**Background**

We make carp-fishing tackle and sell it through specialist dealers. Our customers fish further out than they can cast accurately. They need a remote-controlled bait boat, with sonar and autopilot, that carries bait and a hook rig to a chosen spot, drops them and comes back. Dealers do the repairs, with hand tools.

**Goals**

- Carry 2 kg of bait, at least 2.5 litres, in two equal lots dropped separately, and a rig of up to 0.2 kg with its own release.
- Reach 3 km/h fully loaded, and steer to a stored position in wind.
- Send control signals and the sonar picture over 400 m.
- Run for 7 hours on a charge at a mean draw of 27 W, waiting included.
- Let the angler change batteries on the bank without tools.

**Constraints**

- Size: at most 620 x 420 mm in plan, and 320 mm high with the antenna up, to fit our carrying bag.
- Mass: at most 5.5 kg with batteries, without bait.
- Draught: at most 120 mm fully loaded, for shallow margins.
- Supply: 14.4 V nominal. Each removable battery must stay under 100 Wh, the usual limit for airline cabins.
- Charging: from our existing 20 V supply (19 to 21 V), 3.25 A at most.
- Carrying: the boat is lifted by one hand, and the lifting point must bear 200 N.
- Environment: fresh water, rain and waves, 0 to 40 °C, with weed and loose fishing line about.
- Service: a dealer must be able to open the boat and close it watertight again.
- Volume: 4,000 a year.
- Cost: a factory cost of about €450, for a shop price near €1,500.

**Design reasoning**

**Keeping the bait above the water**

The laden boat weighs at most 5.5 + 2.2 = 7.7 kg. Bait is best dropped through the bottom, because then nothing has to lift it. In a single hull, even one that fills the whole 620 x 420 mm with half its block displacing water, the draught is 7,700 / (62 x 42 x 0.5) = 5.9 cm. The doors would lie that far under water and need seals that survive bait crumbs.

Two floats with a bridge between them avoid this. I put the bridge's underside 108 mm above the keels. I estimate a draught of 68 mm empty and 93 mm loaded. The shut doors reach down to 100 mm, so they clear still water by only 7 mm, and by less at their aft end. The draught test must confirm it; if they touch, the bridge has to rise. The bows and keels are full, and the packs sit forward of midships to balance the drives.

The well is 124 x 258 mm at the doors, and its upper part widens. Level with the saddle of the deck it holds about 2.8 litres. A divider makes the two lots, and its top edge lies level with the saddle too. An edge at 170 mm above the keels would leave more room for fingers under the handle, but would part only about 2.2 litres, and what is heaped above it could fall with either lot.

**Two shells and two seams**

At 4,000 a year, injection moulding pays for its tools. Thermoformed shells need cheaper tools, but every boss, kerb and seat would be bonded in afterwards, and there are dozens. So hull and deck are each one ABS moulding with 3 mm walls, in a UV-stabilised grade. This is the main choice that the cost aim makes.

Gluing the seams would be cheaper still, but dealers must open them. I use 24 screws round the rim and eight round the well, all driven from below. A 3 mm silicone sponge is squeezed to 2 mm, and pegs on the hull limit the squeeze. Soft sponge lets the shells stay flat between screws.

**One servo for two doors**

Each door hangs on a 3 mm stainless rod along its outer edge, so that an open leaf stands edge-on to the water on the way home. It is glass-filled PBT, which hardly swells in water, with crossed ribs against twist.

Its front inner corner rests on a sprung acetal latch, with 3.3 mm of overlap. A separate servo for each door would add a servo and a shaft seal. Instead, one crank between two latches turns 150° one way for port and 150° the other way for starboard. It draws a latch back by 4.5 x cos 30° + 1.9 + 1.9 = 7.7 mm.

A door with 1 kg of bait puts 10 x 31.5/56 = 5.6 N on its latch. With friction of 0.3 on two faces that is 3.4 N, and the spring adds 0.3 N/mm x 14.3 mm = 4.3 N. At a 4.5 mm arm the servo needs about 0.035 N m, before the O-ring's friction, and is rated at 0.2.

The rig lies in a hinged tray under the stern. Its release uses the same servo, crank, latch, spring and box, so no new tools are needed.

**Thrust without a rudder**

One propeller and a rudder need a servo and another seal, and a rudder does little when the boat is nearly still. Two propellers 232 mm apart steer by their difference in thrust, which suits holding a position.

At 3 km/h, or 0.83 m/s, I take two floats about 100 mm wide and 93 mm deep, with a drag coefficient of 0.5: ½ x 1000 x 0.83² x 0.0186 x 0.5 = 3.2 N. A 42 mm propeller at 4,500 rpm, with assumed coefficients of 0.2 for thrust and 0.04 for torque, gives 3.5 N and needs 0.029 N m. The motor is rated at 0.045 N m. At 400 rpm/V that takes 1.9 A, and the driver gives 2 A, with 3 A at peak.

A geared motor would be smaller but noisier and dearer, so a 28 mm outrunner drives each shaft directly. Its two ball bearings take the thrust. The 4 mm stainless shaft runs in acetal bushes at the ends of a greased brass tube, and a slit coupling keeps the motor from placing the shaft in its lip seal. A glass-filled nylon flange carries tube, seal and motor, and bolts to the float's step from the wet side.

The propeller stands well behind that step. A free-flooding ABS fairing fills the length between and continues the float's 21° run at about 20°. A cage round the propeller, with side slots no wider than 6 mm, is meant to keep off weed and line.

**Two packs under 100 Wh**

Seven hours at 27 W is 189 Wh, so one battery can't meet the cabin limit. Two packs of eight 18650 cells, four in series and two in parallel, give 8 x 3.6 x 3.35 = 96.5 Wh each and 14.4 V.

With the cells upright in a row, a pack is 26 mm wide and drops into a bay in the top of each float. That leaves the middle to the bait. Each cover comes off with two captive thumb screws. Keys in the bay allow one way in, and centre the pack before its plug enters. The plug stands on a step, 6 mm above a sump for drips.

The pack plastic is flame-retardant PC-ABS. A burst vent in each lid lets gas into the bay, and a second lets it out of the bay.

Each pack has a 1.6 A charger. Together they deliver 2 x 1.6 x 16.76 = 54 W, or 2.8 A at 19 V before losses, and the draw is held to 3 A.

One pack must not feed the other. A diode in each one's supply would drop about 0.4 V of the 14.4, or 3%, which is more than the energy in hand. So the main board has a transistor for each pack, driven to act as a diode. At 10 milliohms and a pack's mean 0.94 A it drops about 0.01 V.

**Carrying it**

The handle is glass-filled nylon, open below and closed by a liner. I ignore the liner and treat the crown as a beam on its two screws, 332 mm apart. The moment is 200 x 332/4 = 16,600 N mm. The 18 mm deep channel, with 2.6 mm walls, then sees about 43 MPa, against roughly 100 MPa for the damp material. Each M5 insert in the deck takes 100 N.

Nylon and ABS expand differently, by about 0.4 mm over that length for 20 °C. The screw slots are 6.2 mm long, which allows 0.6 mm each way. The nylon's swelling in water comes on top, and is to be worked out before release.

**Leads, assembly and service**

The main and charger boards hang under the bow deck. The satellite receiver and compass sit on the centre line at the stern, away from the heavy currents. The sonar is a welded unit in the starboard float, its nose flush with the keel. The antenna is a hinged whip on a sealed socket, above the deck for range.

The deck's leads are plugged in on the bench. The hull's leads end in one plug, with enough slack for the deck to stand beside the hull during tests. Drives go in from inside, then servos, sonar and gaskets. The deck follows, then doors, rig tray, latches and guards from below. The divider slides in from above, and the handle holds it down.

A propeller change needs only the guard off. A motor change means opening the shells. The doors and guards must come off first, and the rig tray must hang open, because they cover some of the screws.

**Check against the brief**

- Bait: the well holds 2.8 litres, and the divider parts them all, less under 0.1 for its own sheet, so 2.5 litres in two separate lots is met. That leaves about 33 mm for fingers between the divider and the middle of the handle, which has to be tried; if it is too little, the handle must be made higher. Latch and servo carry each 1 kg lot by the working above, and the rig weighs a fifth of that. The doors' twist, with a latch at one corner only, and release under load are to be tested.
- Speed: thrust covers the estimated drag; to be tested. The fairing's flow is my least certain assumption.
- Position holding, sonar and 400 m range: to be tested.
- Seven hours: 193 Wh against 189 on paper. The 12 V cut-off, with small losses in transistors and leads, may use up that 2%, so it is to be tested with new, warm cells. At 0 °C or with aged cells it is missed. Both shafts at rated power take 42 W, so the figure depends on pauses. Cold or aged cells call for a third pack, for which the floats have no bay. My question to the buyer: may the angler change to charged spare packs on such days, and on any day if new cells fall short, or must the boat grow?
- Battery change without tools: met.
- Size: 553 x 373 mm, and 282 mm high with the antenna up, met.
- Mass: 4.8 kg, met.
- Draught: estimated at 93 mm, with the stern some 8 mm deeper; to be tested.
- Supply and battery limit: 14.4 V and 96.5 Wh, met.
- Charging: 3 A, met. The inlet diode may reach about 125 °C in 45 °C air; to be tested. Should that prove too hot for it, a transistor driven as a diode must replace it.
- Lifting: 200 N met by calculation for the handle; the inserts and the deck that holds them are to be pulled in a test.
- Water, temperature and weed: the handle joint allows for the temperature range; the rest is to be tested. There is no leak sensor.
- Dealer service: opening with hand tools is met, though 32 screws make a motor change slow. Tightness after closing again is to be tested.
- Volume: moulded plastics suit 4,000 a year.
- Cost: not costed, so €450 isn't shown. Parts, assembly and the tools' share must be priced before release. The moulded-in fittings, the shared bait servo and the repeated release pieces serve the cost aim.

I won't release the design before the buyer has answered about the packs.

design.py (build123d, millimetres) builds the pieces and their assembly, and ends with product, the parts list, where each made piece names the folder of its shop programs. Its other words: bodies: what moves as one, the first standing still; joins: how the copies of a body hold; joints: a tree, each at 0 in the pose drawn; after: joints that move first; holds_by: the pair that keeps a setting, or hand, or load; stops: copies that meet at the end of a range; followers: pushed along until they touch; springs: their two ends; cables: drawn only; order: each copy with the way it comes from, and how far; show: about six seconds of the product at work; set: formed after fitting; carries: the load of its use; yearly: how many are made in a year; spec: the ratings, loads, sizes and flows of such a product; drives: what moves each axis; tools: tool points with their payload; balances: it walks, flies, swims or balances. Part 1 of 3:

FILE: design.py
"""Twin-hull bait boat with sonar and autopilot. x to starboard, y forward from the stern, z up from the keels."""

import math
from functools import cache

from build123d import *


LENGTH, BEAM, HEIGHT = 553, 373, 237
MID = LENGTH / 2
WALL = 3
GATE_SUNK = 0.6  # a gate lies so far under a face that fits or runs, and its vestige touches nothing
SEAM, CREASE, LEDGE = 144, 150, 174  # where hull and deck meet, the top of the rubbing band, the covers' lower edge
ROOF = SEAM - WALL  # the tunnel's roof at the stern
FLOOR, SPRAY_LIP = 108, 6  # the underside of the bridge between the floats, and the lip that hangs from its aft edge

# The starboard half of the rim, from stern to bow: x, y, and the x of the knee that the deck rises toward. Its bow
RIM = [(0, 51, 0), (28, 51, 28), (54, 52, 53), (70, 39, 69), (83, 16, 82), (102, 2, 101), (125, -1, 123), (149, 3, 146), (166, 17, 162),
       (171, 52, 168), (174, 110, 171), (182, 190, 172), (188, 290, 172), (185, 372, 172), (177, 440, 170), (168, 495, 163), (152, 535, 149),
       (130, 554, 128), (106, 553, 105), (84, 540, 83), (58, 534, 57), (28, 533, 28), (0, 533, 0)]
CROWN_IN, END_IN = 0.73, 0.36  # the crown's half width as a share of the half beam, and how far the deck's round-over reaches in from each end, as a share of the half length
SADDLE, SADDLE_RISE, SADDLE_HALF, SHOULDER_BLEND = 183, 0.02, 58, 48
SHOULDER, SHOULDER_CROWN, CROWN_Y, CROWN_SPREAD = 191, 15, 285, 140
# The starboard float's waterlines at the roof, where the flare begins, and at the keel. Its bow and keel
FLOAT_TOP = [r[:2] for r in RIM[3:20]] + [(64, 505), (56, 430), (56, 276), (56, 130), (59, 72)]
FLOAT_SIDE = [(81, 50), (91, 31), (108, 20), (126, 14), (142, 19), (152, 32), (156, 60), (159, 115), (167, 192), (173, 290), (170, 370),
              (161, 436), (151, 488), (138, 522), (125, 537), (110, 535), (96, 518), (79, 484), (71, 420), (73, 285), (69, 145), (72, 82)]
FLOAT_KEEL = [(99, 62), (105, 50), (112, 43), (120, 41), (127, 44), (133, 52), (139, 70), (146, 118), (155, 192), (161, 285), (157, 358),
              (148, 410), (138, 442), (129, 458), (120, 464), (113, 462), (105, 455), (94, 436), (84, 398), (84, 283), (81, 150), (86, 88)]
FLARE, FLOAT_DRAFT, FLARE_INSET = 104, 0.032, 4.2
BRIDGE_Y, BRIDGE_RISE_Y, BRIDGE_END_Y, BRIDGE_HALF = 118.6, 478, 522, 110
FRAMES, LIMBER = [(205, 88, 150), (416, 92, 146), (458, 102, 138)], 12  # y, and the gap that each leaves; the notch that lets bilge water run aft

# The seals are soft sponge, so that the shells stay flat between their screws
GASKET, SQUEEZED, COVER_GASKET, COVER_SQUEEZED = 3, 2, 6, 3.7
# The rim's joint, by distances in from its edge: the deck's skirt drops over the hull's outer kerb with 0.7 of play, and its band presses the gasket in the groove
KERB, KERBS, GROOVE, SKIRT, BAND = 1.5, (1.8, 7.4), (3, 6.4), 1.1, 5.2
RIM_SCREW_INSET, RIM_SCREW_STATIONS = 10.5, (2, 9, 15, 19, 21, 23, 25, 27, 29, 32, 37, 42)
PILOT, CLEAR, BOSS = 2.3, 3.2, 7  # for 2.9 mm thread-forming screws
SMALL_PILOT, SMALL_CLEAR, SMALL_BOSS = 1.7, 2.4, 5.4  # for 2.2 mm ones
RIM_SEAT, WELL_SEAT, SHELL_SCREW, SHELL_CLEAR = 2.7, 4.5, 13, 3.8  # the wide holes let the two shells shrink unequally
HULL_BOSS, DECK_BOSS, PEG, HEAD_BORE, EYE = 10, 8.4, 5.8, 6.4, 12
BUNG, BUNG_BOSS, BUNG_L, BUNG_GLAND = (95.5, 105.5, 7), 12, 9.5, 0.75  # an M6 drain screw at the foot of each float's step, where the floor ends

# The bait well
WELL_HALF, WELL_Y0, WELL_Y1, WELL_R, WELL_SEAM, WELL_DRAFT = 62, 164, 422, 11, 130, 1.4
FUNNEL = [(WELL_SEAM + SQUEEZED, 60.5, 165.5, 420.5, 10), (172, 80, 141, 433, 20), (212, 124, 116, 445, 30)]  # z, half width, ends, corner
WELL_SCREWS = [(s * x, y) for s in (1, -1) for x, y in ((41, 158), (67.5, 250), (67.5, 340), (38, 427.5))]
WELL_KERB = (-0.7, -1.7)  # the well's gasket lies round it
DIVIDER, DIVIDER_GROOVE, DIVIDER_FOOT, FOOT_HALF, FOOT_H = 2.4, 162, FLOOR + 0.2, 9, 9.2  # its grooves end at that height
CHARGE_X, CHARGE_W, CHARGE_Y, CHARGE_Z, CHARGE_DEEP = 43.5, 17, 448, 178.5, 10
SILL_RUN, SILL_DROP = 7.4, 12

# Covers and knobs
COVER_PLAN = [(97, 110), (200, 110), (200, 443), (97, 443), (70, 400), (70, 153)]
COVER_WALL, COVER_GAP, COVER_LAND, COVER_BLEND = 2.3, 0.6, 1.2, 18
KNOBS = [(127, 121), (127, 432)]
KNOB_D, KNOB_H, KNOB_CHAMFER, KNOB_SEAT = 10, 12, 0.5, 196.5
KNOB_POST, KNOB_WAIST, KNOB_THREAD, KNOB_REACH = 182, 3, 7, 20
VENT = (135, 175)
BURST_D, BURST_HOLE, BURST_T, BURST_Z = 16, 11, 0.4, 188  # a burst vent on each pack's lid, and one on each cover's sealing rib

# Battery bays and packs, well forward to trim the boat
BAY_X, BAY_Y, BAY_FLOOR, BAY_W, BAY_L, BAY_DRAFT, COAMING = 126, 317, 102, 29, 191, 1.5, 4
SUMP, STEP_L, PACK_REST = 6, 40, 70  # drips lie in the sump, under the step that carries the plug and the rib that the pack's other end rests on
SEAL_W, SEAL_L, SEAL_R = 41, 203, 11
SEAL_OUTSIDE, SEAL_INSIDE = ((SEAL_W + 2 * by, SEAL_L + 2 * by, SEAL_R + by) for by in (3.5, -2.9))
COVER_RIB, COVER_RIB_Z, COVER_FRAMES = 1.8, LEDGE + COVER_GASKET + 0.5, (-84, -28, 28, 84)
PACK_W, PACK_L, PACK_H, PACK_R, PACK_WALL, PACK_LID = 26, 188, 78, 4, 1.8, 2
CELL_D, CELL_H, CELL_PITCH, CELL_Y0, STRIP, STRIP_W = 18.4, 65, 18.9, -81.5, 0.2, 7
CELL_Z = 2 + STRIP
PAD_Z, PAD, PAD_FREE, PAD_SIZE = CELL_Z + CELL_H + STRIP, 2, 3, (10, 150, 2)
HOLDER_Z, HOLDER_T, HOLDER_W, HOLDER_WALL, HOLDER_RIB, HOLDER_END, CELL_PLAY = PAD_Z + PAD, 1.4, 21.8, 1.6, 1.8, 59, 0.3
PACK_BOARD_Z, BOARD_RIBS, BOARD_STAYS = HOLDER_Z + HOLDER_T + HOLDER_RIB, (-66, -48, -26, -10, 22, 44, 66), [(5.5, -26), (5.5, 22)]
LID_LIP, RIDGE_H, RIDGE_W = 2, 0.4, 0.6  # the welded lids' locating lip and energy director
PACK_DRAFT, KEY_X, KEY_W, KEY_H, KEY_PLAY, KEY_MOUTH, STEADY_H = 0.8, 9.4, 3, 66, 0.15, (8.4, 7), 20  # the bay's keys, and the pack's grooves
RING_BORE, RING_D, RING_T, CELL_SHOULDER, CELL_RIBS = 9, 17.6, 0.3, 63.8, 42
PLUG_Y, PLUG_SCREWS, PLUG_SIZE, PLUG_LEAD = 76, 11.5, (5.4, 10.2), 0.5  # XT30 panel plug and socket
PLUG_SHOULDER, PLUG_GASKET, PLUG_SQUEEZED = (12, 16.8), 2, 1.4
PACK_BOARD_Y, PACK_BOARD = -14, (18, 140, [(0, -66), (0, 66)], 2.2)  # width, length, holes, their size
PACK_TAPS, PACK_TAP_X, PACK_OUT = {"B-": -57, "B1": -39.15, "B2": 2, "B3": 36.45, "B+": 52}, -6, (2.8, 60)  # the board's pads
LOW_TAPS = ("B1", "B3")  # their wires rise in the hollows between two cells
FILM, FILM_PITCH, PACK_FILM_Y, PACK_FILM_PADS = (3.6, 25, 0.5), 3.6, -27, (1, 2.4)  # the thermistor

# Handle
HANDLE_Y, HANDLE_L, HANDLE_W, HANDLE_BASE, HANDLE_DRAFT, HANDLE_R = 284, 418, 42, 160, 6, 700
HANDLE_WALL, GRIP, ARCH_HALF, ARCH_R, LINER = 2.6, 18, 146, 36, 2.4
HANDLE_POSTS = [(118, 186), (450, 193)]  # y, and the height of the deck's post
HANDLE_SLOT = (6.2, 5.5)  # for the M5 screws: long, so that handle and deck may shrink unequally, and narrow enough to bear on the inserts
FOOT_SEAM_X, FOOT_SEAM_Y, FOOT_SEAM_W, FOOT_SEAM_DEEP = 19.8, 90, 2.6, 1.5
LINER_SCREWS, LINER_POST, LINER_TOE, SCREW_WELL = (161, 407), 218, 140.3, 10

# Lamps, antenna and button
STERN_LAMPS, BOW_LAMPS = [(s * x, 56, 182.7) for s in (-1, 1) for x in (103, 130.5)], [(s * 116, 497, 182.7) for s in (-1, 1)]
LENS_D, LENS_H, LENS_SPIGOT, LENS_DEPTH, HOOD_R = 16.4, 4.5, 13, 6, 9.9
LAMP_BOARD_D, LAMP_PADS = 12.6, (0, -2.8)
MAST, MAST_R, MAST_LENGTH, MAST_ROUND, HOOD_ROUND = (-62, 59, 171), 8, 38, 1.2, 0.6
KNEE, WHIP, WHIP_LEAN, WHIP_SEAM = 31, 111, 3, 7
SMA, SMA_FLAT, SMA_HOLE, SMA_HOLE_FLAT, SMA_NOSE, SMA_TAIL = 6.35, 6, 6.5, 6.1, 8.5, 6.5  # SMA: 1/4-36 with a flat, in a D-hole
BUTTON, BUTTON_TILT, BUTTON_D, BEZEL_D, BUTTON_WALL = (53, 103, 179.3), (16, -8, 0), 19, 23, 4.2
BUTTON_HOLE, BUTTON_GLAND, BUTTON_GLAND_DEEP = 19.2, 21.3, 0.75  # the panel hole of a 19 mm switch, and the seat of its O-ring 19 x 1

# Releases: z = 0 is the hull's underside, and the latches are drawn back along +y.
BAIT_RELEASE, RIG_RELEASE = (0, 443, FLOOR), (0, 137, 118.5)
RIG_POCKET_HALF = 29
CRANK_R, CRANK_PIN, CRANK_SHAFT, CRANK_DISC, CRANK_TURN = 4.5, 3.8, 8, 13.2, 150
SPLINE_D, SPLINE_TEETH, SPLINE_Z = 4.9, 15, 6
SERVO_TAB_Z, SERVO_SCREWS = 16, (-10, 25.5)
LATCH_X, LATCH_W, LATCH_H, LATCH_Z, NOSE_W = 6.8, 12, 7, -3.7, 8
NOSE_TIP, NOSE_PAD, LATCH_FRONT, LUG, LATCH_BACK, SPRING_SEAT = -22.3, -16, -11, -1.9, 2.1, 21.5
BOX_FRONT, NOSE_CHAMFER = -18, 0.6  # the nose's guide runs from the box's front to the latch's shoulder, and keeps 3.6 of the nose at full travel
LATCH_TRAVEL = CRANK_R * -math.cos(math.radians(CRANK_TURN)) + CRANK_PIN / 2 - LUG
SPRING_D, SPRING_WIRE, SPRING_COILS, SPRING_FREE = 5.6, 0.5, 14, 26
BOX_SCREWS = [(s * 19.5, y) for s in (1, -1) for y in (-9, 16)]
EAR = 2.5

# Flaps
ROD_D, ROD_BORE, ROD_CHAMFER = 3, 3.2, 0.3
FLAP_X, FLAP_Y, FLAP_DROP, FLAP_L, FLAP_T = 63, 293, 4.5, 262, 2
FLAP_HANGS, FLAP_SWING = 90, 95.2  # pushed further, it meets the float
FLAP_STRAPS, STRAP, FLAP_BEVEL, FLAP_BEVEL_L = (-122, -44, 44, 122), 8, 1.4, 13
BLOCK_Y, BLOCK_SCREW, BLOCK_L, BLOCK_W, BLOCK_SUNK = FLAP_L / 2 + 0.4, 11.5, 17, 8, 0.8
ROD_L = FLAP_L + 9

# Rig tray, about its hinge
TRAY_Y, TRAY_DROP, TRAY_W, TRAY_L, TRAY_DEEP, TRAY_T, TRAY_SWING = 50, 4.4, 110, 68, 20.6, 2, 80
TRAY_RIBS, TRAY_RIB, TRAY_HEEL, NOTCH_W, NOTCH_H, KNUCKLE_R = (12.5, 24.5, 36.5), 2.2, 13, 21, 9, 3.5
HANGER_L, HANGER_T, HANGER_FINS, HANGER_SCREWS = 21, 3.8, (-8.6, 0, 8.6), [(-5.5, 16.5), (5.5, 16.5)]
TRAY_PIN, DRAIN_D = 40, 6.4

# Drives: z runs aft along the shaft from the inner face of the recess's wall.
DRIVE_X, DRIVE_Y, DRIVE_Z, RAKE, RECESS_Z, STEP_HALF, RUN = 116, 108, 31, 2, 58, 28, 21  # float and fairing close in on the shaft at the angle of the run
FLANGE_D, FLANGE_T, NOSE_D, NOSE_L = 48, 3.4, 13, 14
FLANGE_SCREW_R, POST_R, POST_ANGLE, POST_Z, PLATE_T = 13.5, 18.5, 30, -32.5, 2
PLATE_R, PLATE_LOBE, PLATE_BORE, PLATE_HOLE, SPIGOT_H = 15, 4.8, 8, 4.5, 1.6  # reamed for the motor's pilot and the posts' spigots
MOTOR_D, MOTOR_HOLES = 28, [(8, 0), (-8, 0), (0, 9.5), (0, -9.5)]  # M3 at 16 and 19
SHAFT_D, SHAFT_Z0, SHAFT_Z1, FLAT, THREAD_Z = 4, -17.2, 83, 1.5, 76
SHAFT_GROUND, LEAD_IN = SHAFT_D - 0.02, 0.3
JOURNAL_D, JOURNAL_L, JOURNAL_FLAT, CONE_L = 3, 7, 1.2, 1.4  # the inner end passes the seal's lip freely, and a cone then opens it
TUBE_D, TUBE_SEAT, TUBE_L, BUSH_D, BUSH_L, BUSH_COLLAR = 9, -3, 62, 7, 4.5, 1
TUBE_Z = TUBE_SEAT + BUSH_COLLAR
COUPLING_D, COUPLING_L, SET_SCREWS, SET_SCREW_L = 15, 20, ((-7, FLAT), (7, JOURNAL_FLAT)), 6  # each screw's place, and the flat that it bears on
COUPLING_Z = SHAFT_Z0 + JOURNAL_L - COUPLING_L / 2
PROP_D, PROP_PITCH, PROP_Z, HUB_D, HUB_L, BLADES, BLADE_W, BLADE_ROOT = 42, 30, 62, 10, 14.4, 3, 16, 3.4
FAIRING_Z0, FAIRING_Z1, FAIRING_T, FAIRING_TAIL, FAIRING_BILGE, FAIRING_BORE = WALL + 0.3, 59, 2, 6.6, 14, 9.6
FAIRING_SCREWS = [(s * 26, -18) for s in (1, -1)]
GUARD_Y, GUARD_R, GUARD_DROP, GUARD_T = DRIVE_Y - 65, 24.5, RECESS_Z - 29, 2.4
GUARD_AFT, GUARD_FORE, GUARD_HALF, GUARD_SLOTS, GUARD_PITCH = -26.4, 37.6, 38, 6, 8.3
GUARD_SCREWS = [(s * 33.8, y) for s in (1, -1) for y in (20, 52)]

# Sonar and boards
SONAR, SONAR_W, SONAR_L, SONAR_H, SONAR_R, SONAR_WALL = (121, 320, 12.5), 72, 157, 15.5, 24, 2.2
SONAR_NOSE_Y, SONAR_NOSE_D, PIEZO_D, PIEZO_H = 50, 36, 30, 8
GLAND_R, GLAND_DEEP = 19.6, 2.6  # O-ring 35.5 x 2, squeezed round the nose
SONAR_SCREWS = [(x, y) for x in (-8, 8) for y in (-83, 83)]
PCB = 1.6
SONAR_BOARD_AT, SONAR_BOARD = (0, -18, 7), (52, 92, [(x, y) for x in (-22, 22) for y in (-42, 42)], SMALL_CLEAR)
SONAR_PLUGS = {"main": (0, -38), "piezo": (0, 40), "thermistor": (-12, 38)}
TURRET_D, TURRET_H, GROMMET_HOLE, SONAR_LEAD = 20, 10, 7, 4
# The main board and the charger board hang face down under the bow deck, and one plug joins them to all that is in the hull
MAIN_BOARD_AT, MAIN_BOARD = (-22, 482, 159.6), (132, 54, [*[(x, y) for x in (-61, 61) for y in (-22, 22)], (23, 13)], CLEAR)
MAIN_PLUGS = {"port pack": (60, -7), "starboard pack": (60, 7), "button": (26, 22), "charger": (30, -21.5), "loom": (1, 19.5), "position": (-34, 22),
              "port stern lamps": (-49, 22), "starboard stern lamps": (50, 22), "port bow lamp": (-50, -22), "starboard bow lamp": (50, -22), "antenna": (-51.5, 6)}
CHARGER_AT, CHARGER_BOARD = (72, 478, MAIN_BOARD_AT[2]), (50, 62, [(x, y) for x in (-20.5, 20.5) for y in (-24, 22)], CLEAR)
CHARGER_PLUGS = {"inlet": (-11, 24.5), "main": (0, -26.5)}
DRIVER_AT, DRIVER_BOARD = (DRIVE_X, DRIVE_Y - 35, RECESS_Z + 12.5), (40, 54, [(x, y) for x in (-15.5, 15.5) for y in (-22.5, 22.5)], CLEAR)
DRIVER_PLUGS = {"main": (0, -22), "motor": (0, 22)}
GNSS_AT, GNSS_BOARD = (0, 95, 159), (52, 30, [(-22, -11), (22, 11)], SMALL_CLEAR)  # in the stern, where the compass is furthest from the packs' and motors' leads
GNSS_PLUG = (17, -6)
WELL_CLIP_Y, WELL_CLIP_Z, BAY_CLIP_Y, BAY_CLIP_Z, CLIP_BASE, CLIP_DEEP = (205, 385), FLOOR + 12, (BAY_Y - 50, BAY_Y + 60), 135, 1.5, 10
LOOM_CLIP_Y = 468

ADD, CUT, KEEP = Mode.ADD, Mode.SUBTRACT, Mode.INTERSECT
UPRIGHT = (Align.CENTER, Align.CENTER, Align.MIN)


# Sketches and features that many pieces share

def discs(spots, d, z=0):
    with BuildSketch(Plane.XY.offset(z)) as sketch:
        with Locations(*[tuple(s)[:2] for s in spots]):
            Circle(d / 2)
    return sketch.sketch


def panels(spots, w, l, r=0, z=0):
    with BuildSketch(Plane.XY.offset(z)) as sketch:
        with Locations(*[tuple(s)[:2] for s in spots]):
            RectangleRounded(w, l, r) if r else Rectangle(w, l)
    return sketch.sketch


def panel(x0, x1, y0, y1, r=0, z=0):
    return panels([((x0 + x1) / 2, (y0 + y1) / 2)], abs(x1 - x0), abs(y1 - y0), r, z)


def outline(corners, plane=Plane.XY, grow=0):
    with BuildSketch(plane) as sketch:
        Polygon(*corners, align=None)
        if grow:
            offset(amount=grow, kind=Kind.INTERSECTION)
    return sketch.sketch


def arch(r, legs, lean, plane):
    """A round top about the plane's origin, on legs that spread downward by lean."""
    c, s = math.cos(math.radians(lean)), math.sin(math.radians(lean))
    foot = (r + legs * s) / c
    with BuildSketch(plane) as sketch:
        with BuildLine():
            ThreePointArc((r * c, r * s), (0, r), (-r * c, r * s))
            Polyline((-r * c, r * s), (-foot, -legs), (foot, -legs), (r * c, r * s))
        make_face()
    return sketch.sketch


def drafted(sketch, wide, narrow, draft=1):
    """The sketch at the height wide, drawn with draft to the height narrow."""
    with BuildPart() as feature:
        extrude(sketch, abs(narrow - wide), taper=draft)
    return Pos(0, 0, wide) * (feature.part if narrow > wide else feature.part.mirror(Plane.XY))


def bores(spots, d, z0, z1):
    with BuildPart() as feature:
        extrude(discs(spots, d, z0), z1 - z0)
    return feature.part


def turned(corners):
    """A body of revolution about z from its (radius, z) corners."""
    with BuildPart() as feature:
        revolve(outline(corners, Plane.XZ), Axis.Z)
    return feature.part


def at(origin, spots):
    return [(origin[0] + x, origin[1] + y) for x, y in spots]


def both_sides(spots):
    return [(s * x, *rest) for s in (1, -1) for x, *rest in spots]


def around(r, start, count=3):
    return [(r * math.cos(a), r * math.sin(a)) for a in (math.radians(start + 360 * k / count) for k in range(count))]


ORIGIN = [(0, 0)]
RELEASES = (BAIT_RELEASE, RIG_RELEASE)
BAYS = both_sides([(BAY_X, BAY_Y)])
PACKS = [Pos(x, y, BAY_FLOOR) * Rot(0, 0, 180) for x, y in sorted(BAYS)]  # cells forward, plug aft
BAY_PLUGS = [(x, y - PLUG_Y) for x, y in BAYS]
PLUG_HOLES = [(0, -PLUG_SCREWS), (0, PLUG_SCREWS)]
FLANGE_SCREWS, POSTS = around(FLANGE_SCREW_R, 90), around(POST_R, POST_ANGLE)
CELLS = [CELL_Y0 + k * CELL_PITCH for k in range(8)]
DRIVES = [Pos(s * DRIVE_X, DRIVE_Y, DRIVE_Z) * Rot(90 + RAKE, 0, 0) for s in (-1, 1)]
LAMPS = [Pos(p) * Rot(90, 0, 0) for p in STERN_LAMPS] + [Pos(p) * Rot(0, 0, 180) * Rot(90, 0, 0) for p in BOW_LAMPS]
BUTTON_SEAT = Pos(BUTTON) * Rot(*BUTTON_TILT)
BLOCKS = [Pos(s * FLAP_X, FLAP_Y, FLOOR - FLAP_DROP) * Rot(0, 0, turn) * Pos(0, BLOCK_Y) for s in (-1, 1) for turn in (0, 180)]
BLOCK_SCREWS = [(x, FLAP_Y + s * (BLOCK_Y + BLOCK_SCREW)) for x in (-FLAP_X, FLAP_X) for s in (1, -1)]


# The sculpted skins

def smooth(corners):
    """Two points a span on the closed B-spline of these corners."""
    corners, points = [Vector(c) for c in corners], []
    for i in range(len(corners)):
        a, b, c, d = (corners[(i + k) % len(corners)] for k in (-1, 0, 1, 2))
        points += [(a + b * 4 + c) / 6, (a + b * 23 + c * 23 + d) / 48]
    return points


def inset(points, by):
    ways = [(points[(i + 1) % len(points)] - points[i - 1]).normalized() for i in range(len(points))]
    return [p + Vector(-w.Y, w.X) * by for p, w in zip(points, ways)]


def ring(points, span=11):
    """A smooth closed wire through the points, in stretches of span."""
    p = points * 2
    way = [(p[i + 1] - p[i - 1]) * (2 / 3) - (p[i + 2] - p[i - 2]) / 12 for i in range(len(points) + 1)]
    return Wire([Edge.make_spline(p[i:i + span + 1], [way[i], way[i + span]], parameters=list(range(span + 1)), scale=False) for i in range(0, len(points), span)])


@cache
def rim_points(by, column=0):
    half = [(r[column], r[1]) for r in RIM]
    return inset(smooth(half + [(-x, y) for x, y in half[-2:0:-1]]), by)


def rim(by, z):
    """The plan of the rim, drawn in by so much."""
    return Face(ring([p + Vector(0, 0, z) for p in rim_points(by)]))


def skin(row, levels, wall, bottom, top=None):
    """A loft through the rings row(level), moved in by wall, whose end rings are carried on to those heights."""
    rings = []
    for level in levels:
        here, above = row(level), row(level + 0.001)
        normals = [(here[(i + 1) % len(here)] - here[i - 1]).cross(above[i] - p).normalized() for i, p in enumerate(here)]
        rings.append([p - n * wall for p, n in zip(here, normals)])
    for end, near, z in ((0, 1, bottom), (-1, -2, top)):
        if z is not None:
            rings[end] = [a + (b - a) * ((z - a.Z) / (b.Z - a.Z)) for a, b in zip(rings[end], rings[near])]
    return Solid.make_loft([Wire([Edge.make_spline(r, periodic=True, parameters=list(range(len(r) + 1)))]) for r in rings])


def deck_top(x, y):
    """Two shoulders with a saddle between them, before the edges are rounded over."""
    saddle = SADDLE + (y - FUNNEL[1][2]) * SADDLE_RISE
    shoulder = SHOULDER + SHOULDER_CROWN * math.exp(-(((y - CROWN_Y) / CROWN_SPREAD) ** 2))
    t = min(max((abs(x) - SADDLE_HALF) / SHOULDER_BLEND, 0), 1)
    return saddle + (shoulder - saddle) * t * t * (3 - 2 * t)


@cache
def deck_row(u):
    """The ring of the deck that lies at u: 0 is the crease, 1 the crown."""
    row = []
    for edge, knee in zip(rim_points(0.7), rim_points(0.7, 2)):
        x = edge.X * (1 - u) ** 2 + knee.X * (2 * u * (1 - u) + CROWN_IN * u * u)
        y = MID + (edge.Y - MID) * (1 - END_IN * u)
        row.append(Vector(x, y, CREASE + (deck_top(x, y) - CREASE) * (1 - (1 - min(u, 1)) ** 2)))
    return row


@cache
def dome(wall=0):
    return skin(deck_row, [k / 14 for k in range(26)], wall, SEAM + 2 if wall > 0 else CREASE - 0.3)


FLOAT_LINES = list(zip(smooth(FLOAT_KEEL), smooth(FLOAT_SIDE), inset(smooth(FLOAT_TOP), FLARE_INSET)))


@cache
def float_row(z):
    """The waterline at z: a round bilge out from the keel, a side with draft, then the hollow flare."""
    row = []
    for keel, side, top in FLOAT_LINES:
        run = side - keel
        lean = FLOAT_DRAFT * FLARE / run.length
        bilge = (math.sqrt(1 - (0.96 * (1 - min(z / min(run.length, FLARE), 1))) ** 2) - 0.28) / 0.72
        flare = (max(z - FLARE, 0) / (ROOF - FLARE)) ** 2.2
        row.append(keel + run * ((1 - lean) * bilge + lean * z / FLARE) + (top - keel - run * (1 - lean + lean * ROOF / FLARE)) * flare + Vector(0, 0, z))
    return row


def float_body(wall):
    levels = (0, 1.5, 3.5, 6.5, 10, 14.5, 20, 27, 35, 44, 54, 64, 74, 84, 94, 103, 111, 118, 124, 129.5, 134, 138, ROOF + 0.5)
    return skin(float_row, levels, wall, wall, SEAM + 1.5 if wall else None)


RIM_STATIONS = [s * k for s in (1, -1) for k in RIM_SCREW_STATIONS]
RIM_SCREWS = [(rim_points(RIM_SCREW_INSET)[k].X, rim_points(RIM_SCREW_INSET)[k].Y) for k in RIM_STATIONS]


def rim_ties(width, reach, z=0):
    """A strip from each rim screw toward the rim."""
    with BuildSketch(Plane.XY.offset(z)) as sketch:
        for k, spot in zip(RIM_STATIONS, RIM_SCREWS):
            way = rim_points(0)[k] - Vector(spot)
            with Locations(Location(spot, math.degrees(math.atan2(way.Y, way.X)))):
                Rectangle(reach, width, align=(Align.MIN, Align.CENTER))
    return sketch.sketch


# Hull

def prop_recess(wall):
    """The step under a float's stern, whose wall is square to the shaft, with a boat tail to each side."""
    wall_y = DRIVE_Y - WALL / math.cos(math.radians(RAKE)) + (DRIVE_Z + 2) * math.tan(math.radians(RAKE))
    tail = [(60, -20), (60, wall_y + (60 - STEP_HALF) / math.tan(math.radians(RUN))), (STEP_HALF, wall_y)]
    return drafted(outline(at((DRIVE_X, 0), tail + [(-x, y) for x, y in tail[::-1]]), grow=wall), -2, RECESS_Z + wall, RAKE)


def hull_body(wall):
    """Floats and bridge; with wall, the room inside them."""
    top, slope = SEAM + 1 if wall else ROOF + 1, (BRIDGE_END_Y - BRIDGE_RISE_Y) / (ROOF - FLOOR)
    shift = wall * math.hypot(1, slope)
    bridge = [(BRIDGE_Y + wall, top), (BRIDGE_Y + 0.8 + wall, FLOOR + wall), (BRIDGE_RISE_Y - shift + wall * slope, FLOOR + wall),
              (BRIDGE_RISE_Y - shift + (top - FLOOR) * slope, top)]
    with BuildPart() as body:
        add(float_body(wall))
        add(prop_recess(wall), mode=CUT)
        mirror(about=Plane.YZ)
        extrude(outline(bridge, Plane.YZ), BRIDGE_HALF, both=True)
        if not wall:
            add(drafted(panel(-BRIDGE_HALF, BRIDGE_HALF, BRIDGE_Y + 0.9, BRIDGE_Y + 0.9 + WALL), FLOOR + 1, FLOOR - SPRAY_LIP))
        pocket = panel(-RIG_POCKET_HALF - wall, RIG_POCKET_HALF + wall, BRIDGE_Y - 10, WELL_Y0 - WALL + 0.5 + wall, 3 + wall)
        add(drafted(pocket, FLOOR - SPRAY_LIP - 1, RIG_RELEASE[2] + wall), mode=CUT)
    return body.part


def well_plan(grow, z=0):
    return panel(-WELL_HALF - grow, WELL_HALF + grow, WELL_Y0 - grow, WELL_Y1 + grow, WELL_R + grow, z)


def blind_screws():
    """Screws that go up into the hull from the wet side: their spots, and the height of the face."""
    return [(at(r, BOX_SCREWS), r[2]) for r in RELEASES] + [
        (BLOCK_SCREWS, FLOOR), (at((0, TRAY_Y), HANGER_SCREWS), ROOF),
        (both_sides(at((DRIVE_X, GUARD_Y), GUARD_SCREWS) + at((DRIVE_X, DRIVE_Y), FAIRING_SCREWS)), RECESS_Z)]


def standing_bosses():
    """Bosses inside the hull: spots, size at the root, pilot, height of root and top."""
    return [(at(SONAR, SONAR_SCREWS), BOSS, PILOT, WALL, SONAR[2]), (both_sides(at(DRIVER_AT, DRIVER_BOARD[2])), BOSS, PILOT, RECESS_Z + WALL, DRIVER_AT[2]),
            *[(at(r, [(x, 0) for x in SERVO_SCREWS]), SMALL_BOSS, SMALL_PILOT, r[2] + WALL, r[2] + SERVO_TAB_Z) for r in RELEASES]]


SONAR_NOSE, BUNGS = at(SONAR, [(0, SONAR_NOSE_Y)]), [Pos(p) * Rot(90, 0, 0) for p in both_sides([BUNG])]


def hull_fittings():
    """All that stands in the hull's room."""
    with BuildPart() as fittings:
        add(drafted(well_plan(WALL), FLOOR, WELL_SEAM, WELL_DRAFT))
        add(drafted(discs(WELL_SCREWS, HULL_BOSS + 0.6), FLOOR, WELL_SEAM, 0.6))
        add(drafted(discs(RIM_SCREWS, HULL_BOSS + 0.5), SEAM - 26, SEAM + 3, 0.5))
        add(drafted(rim_ties(4, RIM_SCREW_INSET - 2), SEAM - 12, SEAM + 3, 0.5))
        for spots, d, _, root, top in standing_bosses():
            add(drafted(discs(spots, d), root - 1, top, 0.5))
        for bung in BUNGS:
            extrude(arch(BUNG_BOSS / 2, BUNG[2] - 1, 1, Plane(bung * Pos(0, 0, -BUNG_L) * Rot(1, 0, 0))), BUNG_L - 1.5)
        for spots, z in blind_screws():
            add(drafted(discs(spots, BOSS), z + 1, z + 10.5))
        for x, y, z in RELEASES:
            add(Pos(x, y, z) * turned([(0, 1), (9.8, 1), (9.5, 4.4), (7.6, 6.6), (6.4, 8.5), (0, 8.5)]))
        add(drafted(discs(SONAR_NOSE, SONAR_NOSE_D + 8.4), 1, SONAR[2], 0.6))
        for y, x0, x1 in FRAMES:
            for s in (1, -1):
                with BuildPart():
                    add(drafted(panel(s * 60, s * 180, y - 1.1, y + 1.1), 0, 56, 0.5))
                    a, b = (x0 + x1 - LIMBER) / 2, (x0 + x1 + LIMBER) / 2
                    gap = [(x0 + 8, 9), (a - 2, 9), (a, 1), (b, 1), (b + 2, 9), (x1 - 8, 9), (x1, 22), (x1 + 12, 57), (x0 - 8, 57), (x0, 22)]
                    extrude(outline([(s * x, z) for x, z in gap], Plane.XZ.offset(-y)), 3, both=True, mode=CUT)
    return fittings.part


def shaft_ports(length):
    """The holes for each drive's nose and screws, drawn aft out of the recess's wall."""
    with BuildPart() as ports:
        for drive in DRIVES:
            for spots, d in ((ORIGIN, NOSE_D + 0.4), (FLANGE_SCREWS, 3.4)):
                for spot in spots:
                    with Locations(Pos((drive * Pos(*spot, WALL / 2)).position) * Rot(90, 0, 0) * Pos(0, 0, -WALL)):
                        Cylinder(d / 2, length, align=UPRIGHT)
    return ports.part


def drain_ports(length):
    """Each drain's hole for its insert, and the seat of its O-ring 7 x 1."""
    with BuildPart() as ports:
        for bung in BUNGS:
            add(bung * turned([(0, length), (4.75, length), (4.75, -BUNG_GLAND), (3.5, -BUNG_GLAND), (3.5, -BUNG_L - 0.3), (0, -BUNG_L - 0.3)]))
    return ports.part


SHELL_JOINTS = ((RIM_SCREWS, SEAM, RIM_SEAT), (WELL_SCREWS, WELL_SEAM, WELL_SEAT))


def gasket_seats():
    """The kerbs that the gaskets lie between, and a tapered peg in each eye, which limits the squeeze."""
    with BuildPart() as seats:
        loft([rim(KERBS[0], SEAM), rim(KERBS[0] + 0.3, SEAM + KERB)])
        for by, mode in ((GROOVE[0], CUT), (GROOVE[1], ADD), (KERBS[1], CUT)):
            extrude(rim(by, SEAM), KERB, mode=mode)
        add(bores(RIM_SCREWS, EYE + 0.4, SEAM, SEAM + KERB), mode=CUT)
        extrude(well_plan(WELL_KERB[0], WELL_SEAM), KERB)
        for spots, land, _ in SHELL_JOINTS:
            add(drafted(discs(spots, PEG), land, land + SQUEEZED, 3))
    return seats.part


def make_hull():
    with BuildPart() as hull:
        add(hull_body(0))
        extrude(rim(0, ROOF), WALL)
        with BuildPart(mode=CUT):
            add(hull_body(WALL))
            loft([rim(KERBS[1] + 2.8, -1), rim(KERBS[1] + 0.2, SEAM + 3)], mode=KEEP)
            add(hull_fittings(), mode=CUT)
        add(gasket_seats())
        add(drafted(discs(at((0, TRAY_Y), HANGER_SCREWS), BOSS), SEAM, ROOF + 10.5))
        for bung in BUNGS:  # a level pad for each drain screw's head
            add(bung * drafted(discs(ORIGIN, BUNG_BOSS + 0.2), -1.5, 0, 3))
        with BuildPart(mode=CUT):  # openings, seats and screw holes
            add(drafted(well_plan(0), FLOOR - 0.5, WELL_SEAM - KERB, WELL_DRAFT))
            add(drafted(panels([(0, WELL_Y0), (0, WELL_Y1)], DIVIDER + 0.4, 3.2), WELL_SEAM, FLOOR - 1, 0.5), mode=CUT)  # a rib meets each end of the divider
            add(drafted(well_plan(WELL_KERB[1]), WELL_SEAM - KERB - 1, WELL_SEAM + KERB + 1))
            for (spots, land, seat), start in zip(SHELL_JOINTS, (SEAM - 32, FLOOR - 1)):
                add(drafted(discs(spots, HEAD_BORE + 0.5), start, land - seat, 0.5))
                add(bores(spots, SHELL_CLEAR, land - seat - 1, land + SQUEEZED + 1))
            for spots, _, pilot, root, top in standing_bosses():
                add(bores(spots, pilot, root, top + 1))
            add(drain_ports(1))
            for spots, z in blind_screws():
                add(bores(spots, PILOT, z - 1, z + 8.5))
            for block in BLOCKS:
                extrude(block * panel(-BLOCK_W / 2 - 0.1, BLOCK_W / 2 + 0.1, -0.1, BLOCK_L + 0.1, z=FLAP_DROP + BLOCK_SUNK), -2)
            for release in RELEASES:  # the crank's disc, its O-ring 8 x 1.5 and its shaft
                add(Pos(release) * turned([(0, -1), (6.8, -1), (6.8, 2.2), (5.6, 2.2), (5.2, 2.6), (5.2, 4.5), (4.1, 4.5), (4.1, 9), (0, 9)]))
            add(drafted(discs(SONAR_NOSE, SONAR_NOSE_D + 0.5), -1, SONAR[2] + 1, 0.6))
            add(Pos(*SONAR_NOSE[0], SONAR[2]) * turned([(0, -GLAND_DEEP), (GLAND_R, -GLAND_DEEP), (GLAND_R, -0.5), (GLAND_R + 0.6, 0.5), (0, 0.5)]))
            add(shaft_ports(2 * WALL))
    return hull.part


# Deck

def funnel(wall=False):
    """The bait well's room; with wall, its dry side."""
    grow, drop = (2.7, 1.5) if wall else (0, 0)
    rows = [(z - drop, x + grow, y0 - grow, y1 + grow, r + grow) for z, x, y0, y1, r in FUNNEL]
    share = (FUNNEL[0][0] - (not wall) - rows[0][0]) / (rows[1][0] - rows[0][0])
    rows[0] = [a + (b - a) * share for a, b in zip(rows[0], rows[1])]
    with BuildPart() as well:
        loft([panel(-x, x, y0, y1, r, z) for z, x, y0, y1, r in rows], ruled=True)
    return well.part


def funnel_at(z):
    """The well's half width, ends and corner radius at that height."""
    low, high = FUNNEL[:2] if z < FUNNEL[1][0] else FUNNEL[1:]
    return [a + (b - a) * (z - low[0]) / (high[0] - low[0]) for a, b in zip(low[1:], high[1:])]


def cover_seats(wall):
    with BuildPart() as seats:
        add(drafted(outline(COVER_PLAN, grow=wall + 1), LEDGE + 40, LEDGE - wall, 1.4))
        mirror(about=Plane.YZ)
    return seats.part


def hoods(wall):
    """The hoods over the lamps, and the wedge that carries the antenna; their fronts have rounded edges."""
    shapes = [(arch(HOOD_R - wall, 11 + wall, 4, Plane(lamp * Pos(0, 0, -wall) * Rot(-0.5, 0, 0))),
               arch(HOOD_R - wall - 2, 9 + wall, 4, Plane(lamp * Pos(0, -1, -42))), HOOD_ROUND) for lamp in LAMPS]
    face, tip = (Plane(Pos(MAST) * Pos(-x, 0, 0) * Rot(0, -0.5, 0) * Plane.YZ.location) for x in (wall, MAST_LENGTH))
    shapes.append((arch(MAST_R - wall * 0.65, 20 + wall, 5, face), arch(MAST_R - wall * 0.65 - 3.5, 14 + wall, 5, tip), MAST_ROUND))
    with BuildPart() as bumps:
        for front, back, radius in shapes:
            with BuildPart() as bump:
                loft([front, back])
                if not wall:
                    fillet(bump.faces().sort_by_distance(front.center())[0].edges().sort_by(Axis.Z)[1:], radius)
    return bumps.part


def scoops(wall, length=30):
    """The hollow that each lens sits in."""
    with BuildPart() as hollows:
        for lamp in LAMPS:
            add(lamp * drafted(discs(ORIGIN, LENS_D + 0.6 + 2 * wall + length / 20), length, -wall * 0.98 - 0.2, math.degrees(1 / 40)))
    return hollows.part


def charge_pocket(wall):
    """The notch for the charging socket, and the sloping sill that drains it into the well."""
    half, lip = CHARGE_W / 2 + 0.3 + wall, CHARGE_Y - CHARGE_DEEP + 1.1 * wall
    with BuildPart() as pocket:
        add(drafted(panel(CHARGE_X - half, CHARGE_X + half, CHARGE_Y - 22, CHARGE_Y + 0.3 + wall, 1 + wall), CHARGE_Z + 14, CHARGE_Z - wall))
        loft([panel(CHARGE_X - half + less, CHARGE_X + half - less, CHARGE_Y - 20, lip - run, z=CHARGE_Z - drop) for less, run, drop in ((0.8, SILL_RUN, SILL_DROP), (0.5, 0, 0))])
    return pocket.part


def foot_seams(wall):
    """The groove along each side of the handle's aft foot, which runs out into the well; with wall, the rib that backs it."""
    start, end = FOOT_SEAM_Y - wall, FUNNEL[1][2]
    with BuildPart() as seams:
        add(drafted(panels(both_sides([(FOOT_SEAM_X, (start + end) / 2)]), FOOT_SEAM_W + 1.2 * wall, end - start), SADDLE + 2, SADDLE - 22, 0.5))
        extrude(handle_footing(-FOOT_SEAM_DEEP - wall), HANDLE_W, both=True, mode=CUT)
    return seams.part


def guides(x, y, grow, z0, z1, ramp=0):
    """A rib on each side of a pack, from x outward, that follows the case's draft and narrows upward."""
    def section(z, back=0):
        half = KEY_W / 2 + grow - z * math.tan(math.radians(0.5))
        return panel(x - grow + z * math.tan(math.radians(PACK_DRAFT)) + back, BAY_W / 2 + 1, y - half, y + half, z=z)

    with BuildPart() as ribs:
        loft([section(z0), section(z1), *([section(z1 + ramp, ramp)] if ramp else [])], ruled=True)
        mirror(about=Plane.YZ)
    return ribs.part


def bay_guides():
    """Two keys beside the plug let the pack in one way only, and centre it before the plug enters."""
    foot = PACK_W / 2 - PACK_H * math.tan(math.radians(PACK_DRAFT))
    return guides(KEY_X, PLUG_Y, 0, -1, KEY_H, 4.2) + guides(foot + KEY_PLAY, -PACK_REST, 0, -SUMP - 1, STEADY_H, 2)


def bays(wall):
    """The room in the battery bays: deep, but for the step at the aft end."""
    step = BAY_Y - BAY_L / 2 + STEP_L
    with BuildPart() as room:
        add(drafted(panels(BAYS, BAY_W + 2 * wall, BAY_L + 2 * wall, PACK_R + 1.5 + wall), LEDGE + COAMING, BAY_FLOOR - SUMP - wall, BAY_DRAFT))
        add(drafted(panel(-BEAM / 2, BEAM / 2, 0, step - wall), BAY_FLOOR - SUMP - wall - 1, BAY_FLOOR - wall, BAY_DRAFT), mode=CUT)
        if not wall:
            add(drafted(panels(at((0, PACK_REST), BAYS), BAY_W / 2, 2), BAY_FLOOR - SUMP - 1, BAY_FLOOR), mode=CUT)
            for pack in PACKS:
                add(pack * bay_guides(), mode=CUT)
    return room.part


def deck_outside():
    with BuildPart() as outside:
        loft([rim(0, SEAM), rim(0.15, CREASE)])
        add(dome())
        add(hoods(0))
        add(BUTTON_SEAT * drafted(discs(ORIGIN, BEZEL_D + 4.5), -3, 0, 30))
        add(BUTTON_SEAT * drafted(discs(ORIGIN, BEZEL_D + 9), 4, 0, 44), mode=CUT)
        extrude(panel(-150, 150, 140, 440, z=BAY_FLOOR - 12), SEAM - BAY_FLOOR + 13)
        add(scoops(0), mode=CUT)
        add(foot_seams(0), mode=CUT)
        add(cover_seats(0), mode=CUT)
        add(drafted(panels(BAYS, BAY_W + 5.6, BAY_L + 5.6, PACK_R + 4.3), LEDGE - 1, LEDGE + COAMING))
        add(drafted(discs(both_sides(KNOBS), 10.4), LEDGE - 1, KNOB_POST))
        for y, top in HANDLE_POSTS:
            add(drafted(discs([(0, y)], 12), top - 8, top))
    return outside.part


def shell_bosses(spots, land):
    """The deck's bosses for the screws through the hull, cored up to the skin."""
    sealed = land + SQUEEZED
    with BuildPart() as bosses:
        add(drafted(discs(spots, DECK_BOSS + 0.6), land + 36, sealed, 0.5))
        if land == SEAM:
            add(drafted(rim_ties(2.4, RIM_SCREW_INSET - 2), land + 36, sealed, 0.5))
        add(drafted(discs(spots, PILOT + 0.1), sealed, sealed + 22.5, 0.5), mode=CUT)
    return bosses.part


BOARD_POSTS = [(centre[0] + x, centre[1] - y) for centre, board in ((MAIN_BOARD_AT, MAIN_BOARD), (CHARGER_AT, CHARGER_BOARD)) for x, y in board[2]]
GNSS_POSTS = at(GNSS_AT, GNSS_BOARD[2])
PLUG_POSTS = [p for plug in BAY_PLUGS for p in at(plug, PLUG_HOLES)]


def deck_room():
    """The room under the deck, less all that hangs in it."""
    sealed = SEAM + SQUEEZED
    with BuildPart() as room:
        add(dome(WALL))
        add(hoods(WALL))
        loft([rim(BAND, sealed - 0.5), rim(BAND + 1.2, CREASE + 66)], mode=KEEP)
        loft([rim(SKIRT + 0.4, sealed), rim(SKIRT - 0.2, SEAM - 1)])
        extrude(panel(-155, 155, 135, 445, z=SEAM - 0.5), BAY_FLOOR - SEAM - 20)
        add(scoops(WALL), mode=CUT)
        add(foot_seams(WALL), mode=CUT)
        add(cover_seats(WALL), mode=CUT)
        add(funnel(wall=True), mode=CUT)
        with BuildPart(mode=CUT):
            add(bays(WALL))
            add(drafted(discs(PLUG_POSTS, SMALL_BOSS), BAY_FLOOR - 1, BAY_FLOOR - 7))
            for spots, land, _ in SHELL_JOINTS:
                add(shell_bosses(spots, land))
            add(drafted(discs(GNSS_POSTS, SMALL_BOSS + 0.3), GNSS_AT[2] + 24, GNSS_AT[2] + PCB, 0.5))
            with BuildPart():
                add(drafted(discs(BOARD_POSTS, BOSS - 0.2), MAIN_BOARD_AT[2] + 32, MAIN_BOARD_AT[2], 0.5))
                add(drafted(discs(BOARD_POSTS, PILOT + 0.1), MAIN_BOARD_AT[2], MAIN_BOARD_AT[2] + 25, 0.5), mode=CUT)
            for y, top in HANDLE_POSTS:
                add(drafted(discs([(0, y)], 11.6), top, top - 12.5))
            add(BUTTON_SEAT * drafted(discs(ORIGIN, BEZEL_D + 10), 0, -BUTTON_WALL, 35))
            add(charge_pocket(WALL))
        add(BUTTON_SEAT * drafted(discs(ORIGIN, BEZEL_D + 7), -BUTTON_WALL - 3, -BUTTON_WALL, 34))
    return room.part


def lamp_ports(length):
    with BuildPart() as ports:
        for lamp in LAMPS:
            add(lamp * bores(ORIGIN, LENS_SPIGOT + 0.1, -WALL - 1, length))
    return ports.part


def with_flat(d, across, z0, z1):
    """A round bar with one flat."""
    with BuildPart() as bar:
        add(bores(ORIGIN, d, z0, z1))
        extrude(panel(-d, d, across - d / 2, d, z=z0), z1 - z0, mode=CUT)
    return bar.part


def mast_port(length):
    return Pos(MAST) * Rot(0, 90, 0) * with_flat(SMA_HOLE, SMA_HOLE_FLAT, -WALL - 1, length)


CHARGE_HOLE = (CHARGE_X, CHARGE_Y - CHARGE_DEEP / 2)


def make_deck():
    with BuildPart() as deck:
        add(deck_outside())
        add(deck_room(), mode=CUT)
        with BuildPart(mode=CUT):
            add(funnel())
            for y0, y1 in ((FUNNEL[1][2], FUNNEL[0][2] - 0.6), (FUNNEL[0][3] + 0.6, FUNNEL[1][3])):  # the divider's grooves
                add(drafted(panels(both_sides([(DIVIDER / 2 + 1.25, (y0 + y1) / 2)]), 2.3, y1 - y0), WELL_SEAM, DIVIDER_GROOVE, 0.5), mode=CUT)
            add(charge_pocket(0))
        with BuildPart(mode=CUT):  # bays, seats and screw holes
            add(bays(0))
            extrude(panels(BAY_PLUGS, *[size + 0.4 for size in PLUG_SIZE], z=BAY_FLOOR - WALL - 1), WALL + 2)
            add(bores(PLUG_POSTS, SMALL_PILOT, BAY_FLOOR - 8, BAY_FLOOR - 1.6))
            add(bores(both_sides(KNOBS), 5, LEDGE, KNOB_POST + 1))  # the hole that the stock insert M4 x 6 takes
            for y, top in HANDLE_POSTS:
                add(bores([(0, y)], 6, top - 10, top + 1))  # and that of M5 x 8
            for spots, land, seat in SHELL_JOINTS:
                add(bores(spots, PILOT - 0.06, land + SQUEEZED, land - seat + SHELL_SCREW + 0.6))
            add(bores(BOARD_POSTS, PILOT - 0.06, MAIN_BOARD_AT[2], MAIN_BOARD_AT[2] + 8.5))
            add(bores(GNSS_POSTS, SMALL_PILOT, GNSS_AT[2], GNSS_AT[2] + PCB + 7.5))
            add(BUTTON_SEAT * bores(ORIGIN, BUTTON_HOLE, -BUTTON_WALL - 1, 1))
            add(BUTTON_SEAT * drafted(discs(ORIGIN, BUTTON_GLAND), -BUTTON_GLAND_DEEP, 0.5, -20))
            add(bores([CHARGE_HOLE], 5, CHARGE_Z - WALL - 1, CHARGE_Z + 1))
            add(bores([VENT], 4, LEDGE - WALL - 1, LEDGE + 1))
            add(lamp_ports(1))
            add(mast_port(1))
    return deck.part


def eyed_gasket(outside, inside, spots):
    """A flat seal with an eye round each screw."""
    with BuildPart() as gasket:
        extrude(outside, GASKET)
        extrude(inside, GASKET, mode=CUT)
        add(bores(spots, EYE, 0, GASKET))
        add(bores(spots, PEG + 0.1, 0, GASKET), mode=CUT)
    return gasket.part


def make_rim_gasket():
    return eyed_gasket(rim(GROOVE[0] + 0.1, 0), rim(GROOVE[1] - 0.1, 0), RIM_SCREWS)


def make_well_gasket():
    return eyed_gasket(well_plan(WELL_KERB[0] + 3.2), well_plan(WELL_KERB[0] + 0.05), WELL_SCREWS)

# Covers

def cover_body(wall):
    """A shoulder of the deck, blended into the bait well's slope; with wall, the room under it."""
    base = LEDGE + COVER_GAP - wall / 2
    with BuildPart() as body:
        add(dome(wall - COVER_WALL))
        add(drafted(outline(COVER_PLAN, grow=-COVER_GAP - wall), base, base + 40, 1.5), mode=KEEP)
        add(funnel(wall=bool(wall)), mode=CUT)
        crown = max(body.faces(), key=lambda f: f.area * (f.geom_type == GeomType.BSPLINE))
        fillet([e for e in crown.edges() if e in body.edges(Select.LAST) and e.center().X < BAY_X and FUNNEL[2][2] < e.center().Y < FUNNEL[2][3] - 10], COVER_BLEND - wall)
    return body.part


def cover_ribs(top):
    """A fork of ribs from each knob's post to the sealing rib, and frames from that to the skirts, so that the cover doesn't bow off its gasket."""
    corner = SEAL_R * (1 - math.sqrt(0.5))
    forks = ((1, SEAL_W / 2 - corner, corner - SEAL_L / 2), (-1, 6, SEAL_L / 2 + 0.1))
    with BuildPart() as ribs:
        for s in (1, -1):
            for knob, (ahead, x, y) in zip(KNOBS, forks):
                root = Vector(knob) + (3.2 * s, 3.2 * ahead)
                way = Vector(BAY_X + s * x, BAY_Y + y) - root
                add(Pos(root) * Rot(0, 0, math.degrees(math.atan2(way.Y, way.X))) * drafted(panel(0, way.length, -COVER_RIB / 2, COVER_RIB / 2), top, COVER_RIB_Z, 0.5))
            add(drafted(panels([(BAY_X + s * (SEAL_W / 2 + 20), BAY_Y + y) for y in COVER_FRAMES], 40, COVER_RIB), top, COVER_RIB_Z, 0.5))
        add(drafted(discs(KNOBS, 11.4), LEDGE, KNOB_POST), mode=CUT)
    return ribs.part


SEAL_RIB_TOP = LEDGE + COVER_GAP + 36
BAY_VENT = (BAY_X + SEAL_W / 2 + 1.05 - (SEAL_RIB_TOP - BURST_Z) * math.tan(math.radians(0.5)), BAY_Y, BURST_Z)


def bay_vent_port(side):
    """The bay's way out: through the sealing rib, to the open room under the cover."""
    return Pos(side * BAY_VENT[0], *BAY_VENT[1:]) * Rot(0, side * 90, 0) * bores(ORIGIN, BURST_HOLE, -WALL, 0.2)


@cache
def make_starboard_cover():
    base = LEDGE + COVER_GAP
    half, aft, fore, corner = funnel_at(base + COVER_LAND)
    with BuildPart() as cover:
        add(cover_body(0))
        extrude(panel(-half, half, aft, fore, corner, LEDGE), 4, mode=CUT)
        add(drafted(discs(KNOBS, KNOB_D + 1.4), KNOB_SEAT + 6, KNOB_SEAT, 2), mode=CUT)
        with BuildPart(mode=CUT):  # its inside
            add(cover_body(COVER_WALL))
            with BuildPart(mode=CUT):  # the rib that presses the gasket, and two that hold the pack down
                add(drafted(panels(BAYS[:1], SEAL_W + 2.1, SEAL_L + 2.1, SEAL_R + 1), SEAL_RIB_TOP, LEDGE + COVER_SQUEEZED, 0.5))
                add(drafted(panels(BAYS[:1], SEAL_W - 0.9, SEAL_L - 0.9, SEAL_R - 0.5), LEDGE, base + 37, 0.5), mode=CUT)
                add(drafted(panels(at(BAYS[0], [(0, -60), (0, 60)]), SEAL_W, 1.8), base + 36, BAY_FLOOR + PACK_H + PACK_LID + 0.1, 0.5))
                add(drafted(discs(KNOBS, 12), KNOB_SEAT + 4, KNOB_POST))
                add(cover_ribs(base + 36))
        add(drafted(discs(KNOBS, 7.4), KNOB_POST - 1, KNOB_SEAT - 2.5), mode=CUT)
        add(bores(KNOBS, 4.4, KNOB_POST, KNOB_SEAT + 1), mode=CUT)
        add(bay_vent_port(1), mode=CUT)
    return cover.part


def make_port_cover():
    with BuildPart() as cover:
        mirror(make_starboard_cover(), Plane.YZ)
    return cover.part


def make_cover_gasket():
    with BuildPart() as gasket:
        extrude(panels(ORIGIN, *SEAL_OUTSIDE), COVER_GASKET)
        extrude(panels(ORIGIN, *SEAL_INSIDE), COVER_GASKET, mode=CUT)
    return gasket.part


def make_knob():
    """A thumb screw, M4, whose waist carries the ring that keeps it in the cover."""
    r, waist, thread = KNOB_D / 2, KNOB_WAIST / 2, KNOB_THREAD - KNOB_REACH
    with BuildPart() as knob:
        add(turned([(0, KNOB_H), (r - KNOB_CHAMFER, KNOB_H), (r, KNOB_H - KNOB_CHAMFER), (r, 0), (waist, 0), (waist, thread), (2, thread), (2, 0.5 - KNOB_REACH),
                    (1.5, -KNOB_REACH), (0, -KNOB_REACH)]))
    return knob.part


# Handle

def handle_prism(wall, base=HANDLE_BASE):
    w = HANDLE_W - 2 * wall
    with BuildSketch() as plan:
        with Locations((0, HANDLE_Y)):
            SlotOverall(HANDLE_L - 2 * wall, w, rotation=90)
    with BuildPart() as prism:
        add(drafted(plan.sketch, base, HEIGHT + 2, HANDLE_DRAFT))
        with Locations(Pos(0, HANDLE_Y, HEIGHT - HANDLE_R) * Rot(0, 90, 0)):
            Cylinder(HANDLE_R - wall, HANDLE_W + 2, mode=KEEP)
    return prism.part


def handle_arch(grow):
    """The opening for the hand."""
    with BuildSketch(Plane.YZ) as opening:
        half, lean = ARCH_HALF + grow, 14
        Polygon((HANDLE_Y - half, HANDLE_BASE), (HANDLE_Y + half, HANDLE_BASE), (HANDLE_Y + half - lean, HEIGHT), (HANDLE_Y - half + lean, HEIGHT), align=None)
        with Locations((HANDLE_Y, HEIGHT - HANDLE_R)):
            Circle(HANDLE_R - GRIP + grow, mode=KEEP)
        fillet([v for v in opening.vertices() if v.Y > HANDLE_BASE + 1], ARCH_R + grow)
    return opening.sketch


def handle_footing(lift):
    """The deck's profile on the centre line."""
    stern, bow = ([(p.Y, p.Z + lift) for p in (deck_row(k / 10)[i] for k in range(1, 11))] for i in (0, len(rim_points(0)) // 2))
    with BuildSketch(Plane.YZ) as footing:
        with BuildLine():
            Spline(stern)
            Line(stern[-1], bow[-1])
            Spline(bow)
            Polyline(bow[0], (bow[0][0], SEAM - 10), (stern[0][0], SEAM - 10), stern[0])
        make_face()
    return footing.sketch


LINER_SPOTS, HANDLE_SPOTS = [(0, y) for y in LINER_SCREWS], [(0, y) for y, _ in HANDLE_POSTS]


def make_handle():
    with BuildPart() as handle:
        add(handle_prism(0))
        fillet(handle.faces().sort_by(Axis.Z)[-1].edges(), 2)
        with BuildPart(mode=CUT):  # its inside
            add(handle_prism(HANDLE_WALL))
            with BuildPart(mode=CUT):
                for y, top in HANDLE_POSTS:
                    add(drafted(discs([(0, y)], SCREW_WELL + 5), HEIGHT - 10, top, 0.6))
                add(drafted(discs(LINER_SPOTS, SCREW_WELL + 4.4), HEIGHT, LINER_POST))
                with BuildPart():
                    add(drafted(panels([(0, HANDLE_Y + 30 * k) for k in range(-3, 4)], HANDLE_W, 1.7), HEIGHT, HEIGHT - 26, 0.5))
                    extrude(handle_arch(LINER + 0.1), HANDLE_W, both=True, mode=CUT)
        extrude(handle_arch(0), HANDLE_W, both=True, mode=CUT)
        extrude(handle_footing(0.3), HANDLE_W, both=True, mode=CUT)
        for y, top in HANDLE_POSTS:
            add(drafted(discs([(0, y)], SCREW_WELL + 0.2), HEIGHT - 12, top + 3, 0.6), mode=CUT)
        add(drafted(discs(LINER_SPOTS, SCREW_WELL - 0.6), HEIGHT - 6, LINER_POST + 2.5), mode=CUT)
        with BuildSketch(Plane.XY.offset(HANDLE_BASE)):
            with Locations(*HANDLE_SPOTS):
                SlotOverall(*HANDLE_SLOT, rotation=90)
        extrude(amount=HEIGHT - 24 - HANDLE_BASE, mode=CUT)
        add(bores(LINER_SPOTS, CLEAR, LINER_POST - 1, LINER_POST + 3), mode=CUT)
    return handle.part


def make_handle_liner():
    """Closes the handle from below."""
    with BuildPart() as liner:
        extrude(handle_arch(LINER), HANDLE_W, both=True)
        add(handle_prism(HANDLE_WALL + 0.15), mode=KEEP)
        add(drafted(discs(LINER_SPOTS, BOSS), LINER_POST - 22, LINER_POST))
        extrude(handle_arch(0), HANDLE_W, both=True, mode=CUT)
        extrude(handle_footing(0.3), HANDLE_W, both=True, mode=CUT)
        extrude(panel(-HANDLE_W, HANDLE_W, 0, LINER_TOE), HEIGHT, mode=CUT)  # a land for the gate
        add(bores(LINER_SPOTS, PILOT, LINER_POST - 8.5, LINER_POST), mode=CUT)
    return liner.part


# Lamps

def make_lens():
    """A lamp's lens, with a bull's eye and a fluted rim; z = 0 is its seat."""
    r, spigot = LENS_D / 2, LENS_SPIGOT / 2
    with BuildPart() as lens:
        with BuildSketch(Plane.XZ):
            with BuildLine():
                Polyline((4, LENS_H - 1), (5, LENS_H - 1), (5.6, LENS_H - 0.4), (r - 1.2, LENS_H - 0.8), (r - 0.1, LENS_H - 2), (r, 0), (spigot, 0),
                         (spigot - 0.06, 0.5 - LENS_DEPTH), (spigot - 0.3, -LENS_DEPTH), (spigot - 1.4, -LENS_DEPTH), (spigot - 1.6, 1.4), (0, 1.9), (0, LENS_H))
                RadiusArc((0, LENS_H), (4, LENS_H - 1), 8.5)
            make_face()
        revolve(axis=Axis.Z)
        add(drafted(discs(around(r + 0.3, 0, 18), 1.5), LENS_H, 0.8, 2), mode=CUT)
    return lens.part


def bare_board(w, l, holes, d):
    with BuildPart() as board:
        extrude(panels(ORIGIN, w, l, 2), PCB)
        add(bores(holes, d, 0, PCB), mode=CUT)
    return board.part


def make_lamp_board():
    with BuildPart() as board:
        Cylinder(LAMP_BOARD_D / 2, PCB, align=UPRIGHT)
    return board.part


def make_main_board():
    return bare_board(*MAIN_BOARD)


def make_charger_board():
    return bare_board(*CHARGER_BOARD)


def make_driver_board():
    return bare_board(*DRIVER_BOARD)


def make_position_board():
    return bare_board(*GNSS_BOARD)


def make_sonar_board():
    return bare_board(*SONAR_BOARD)


def make_pack_board():
    return bare_board(*PACK_BOARD)
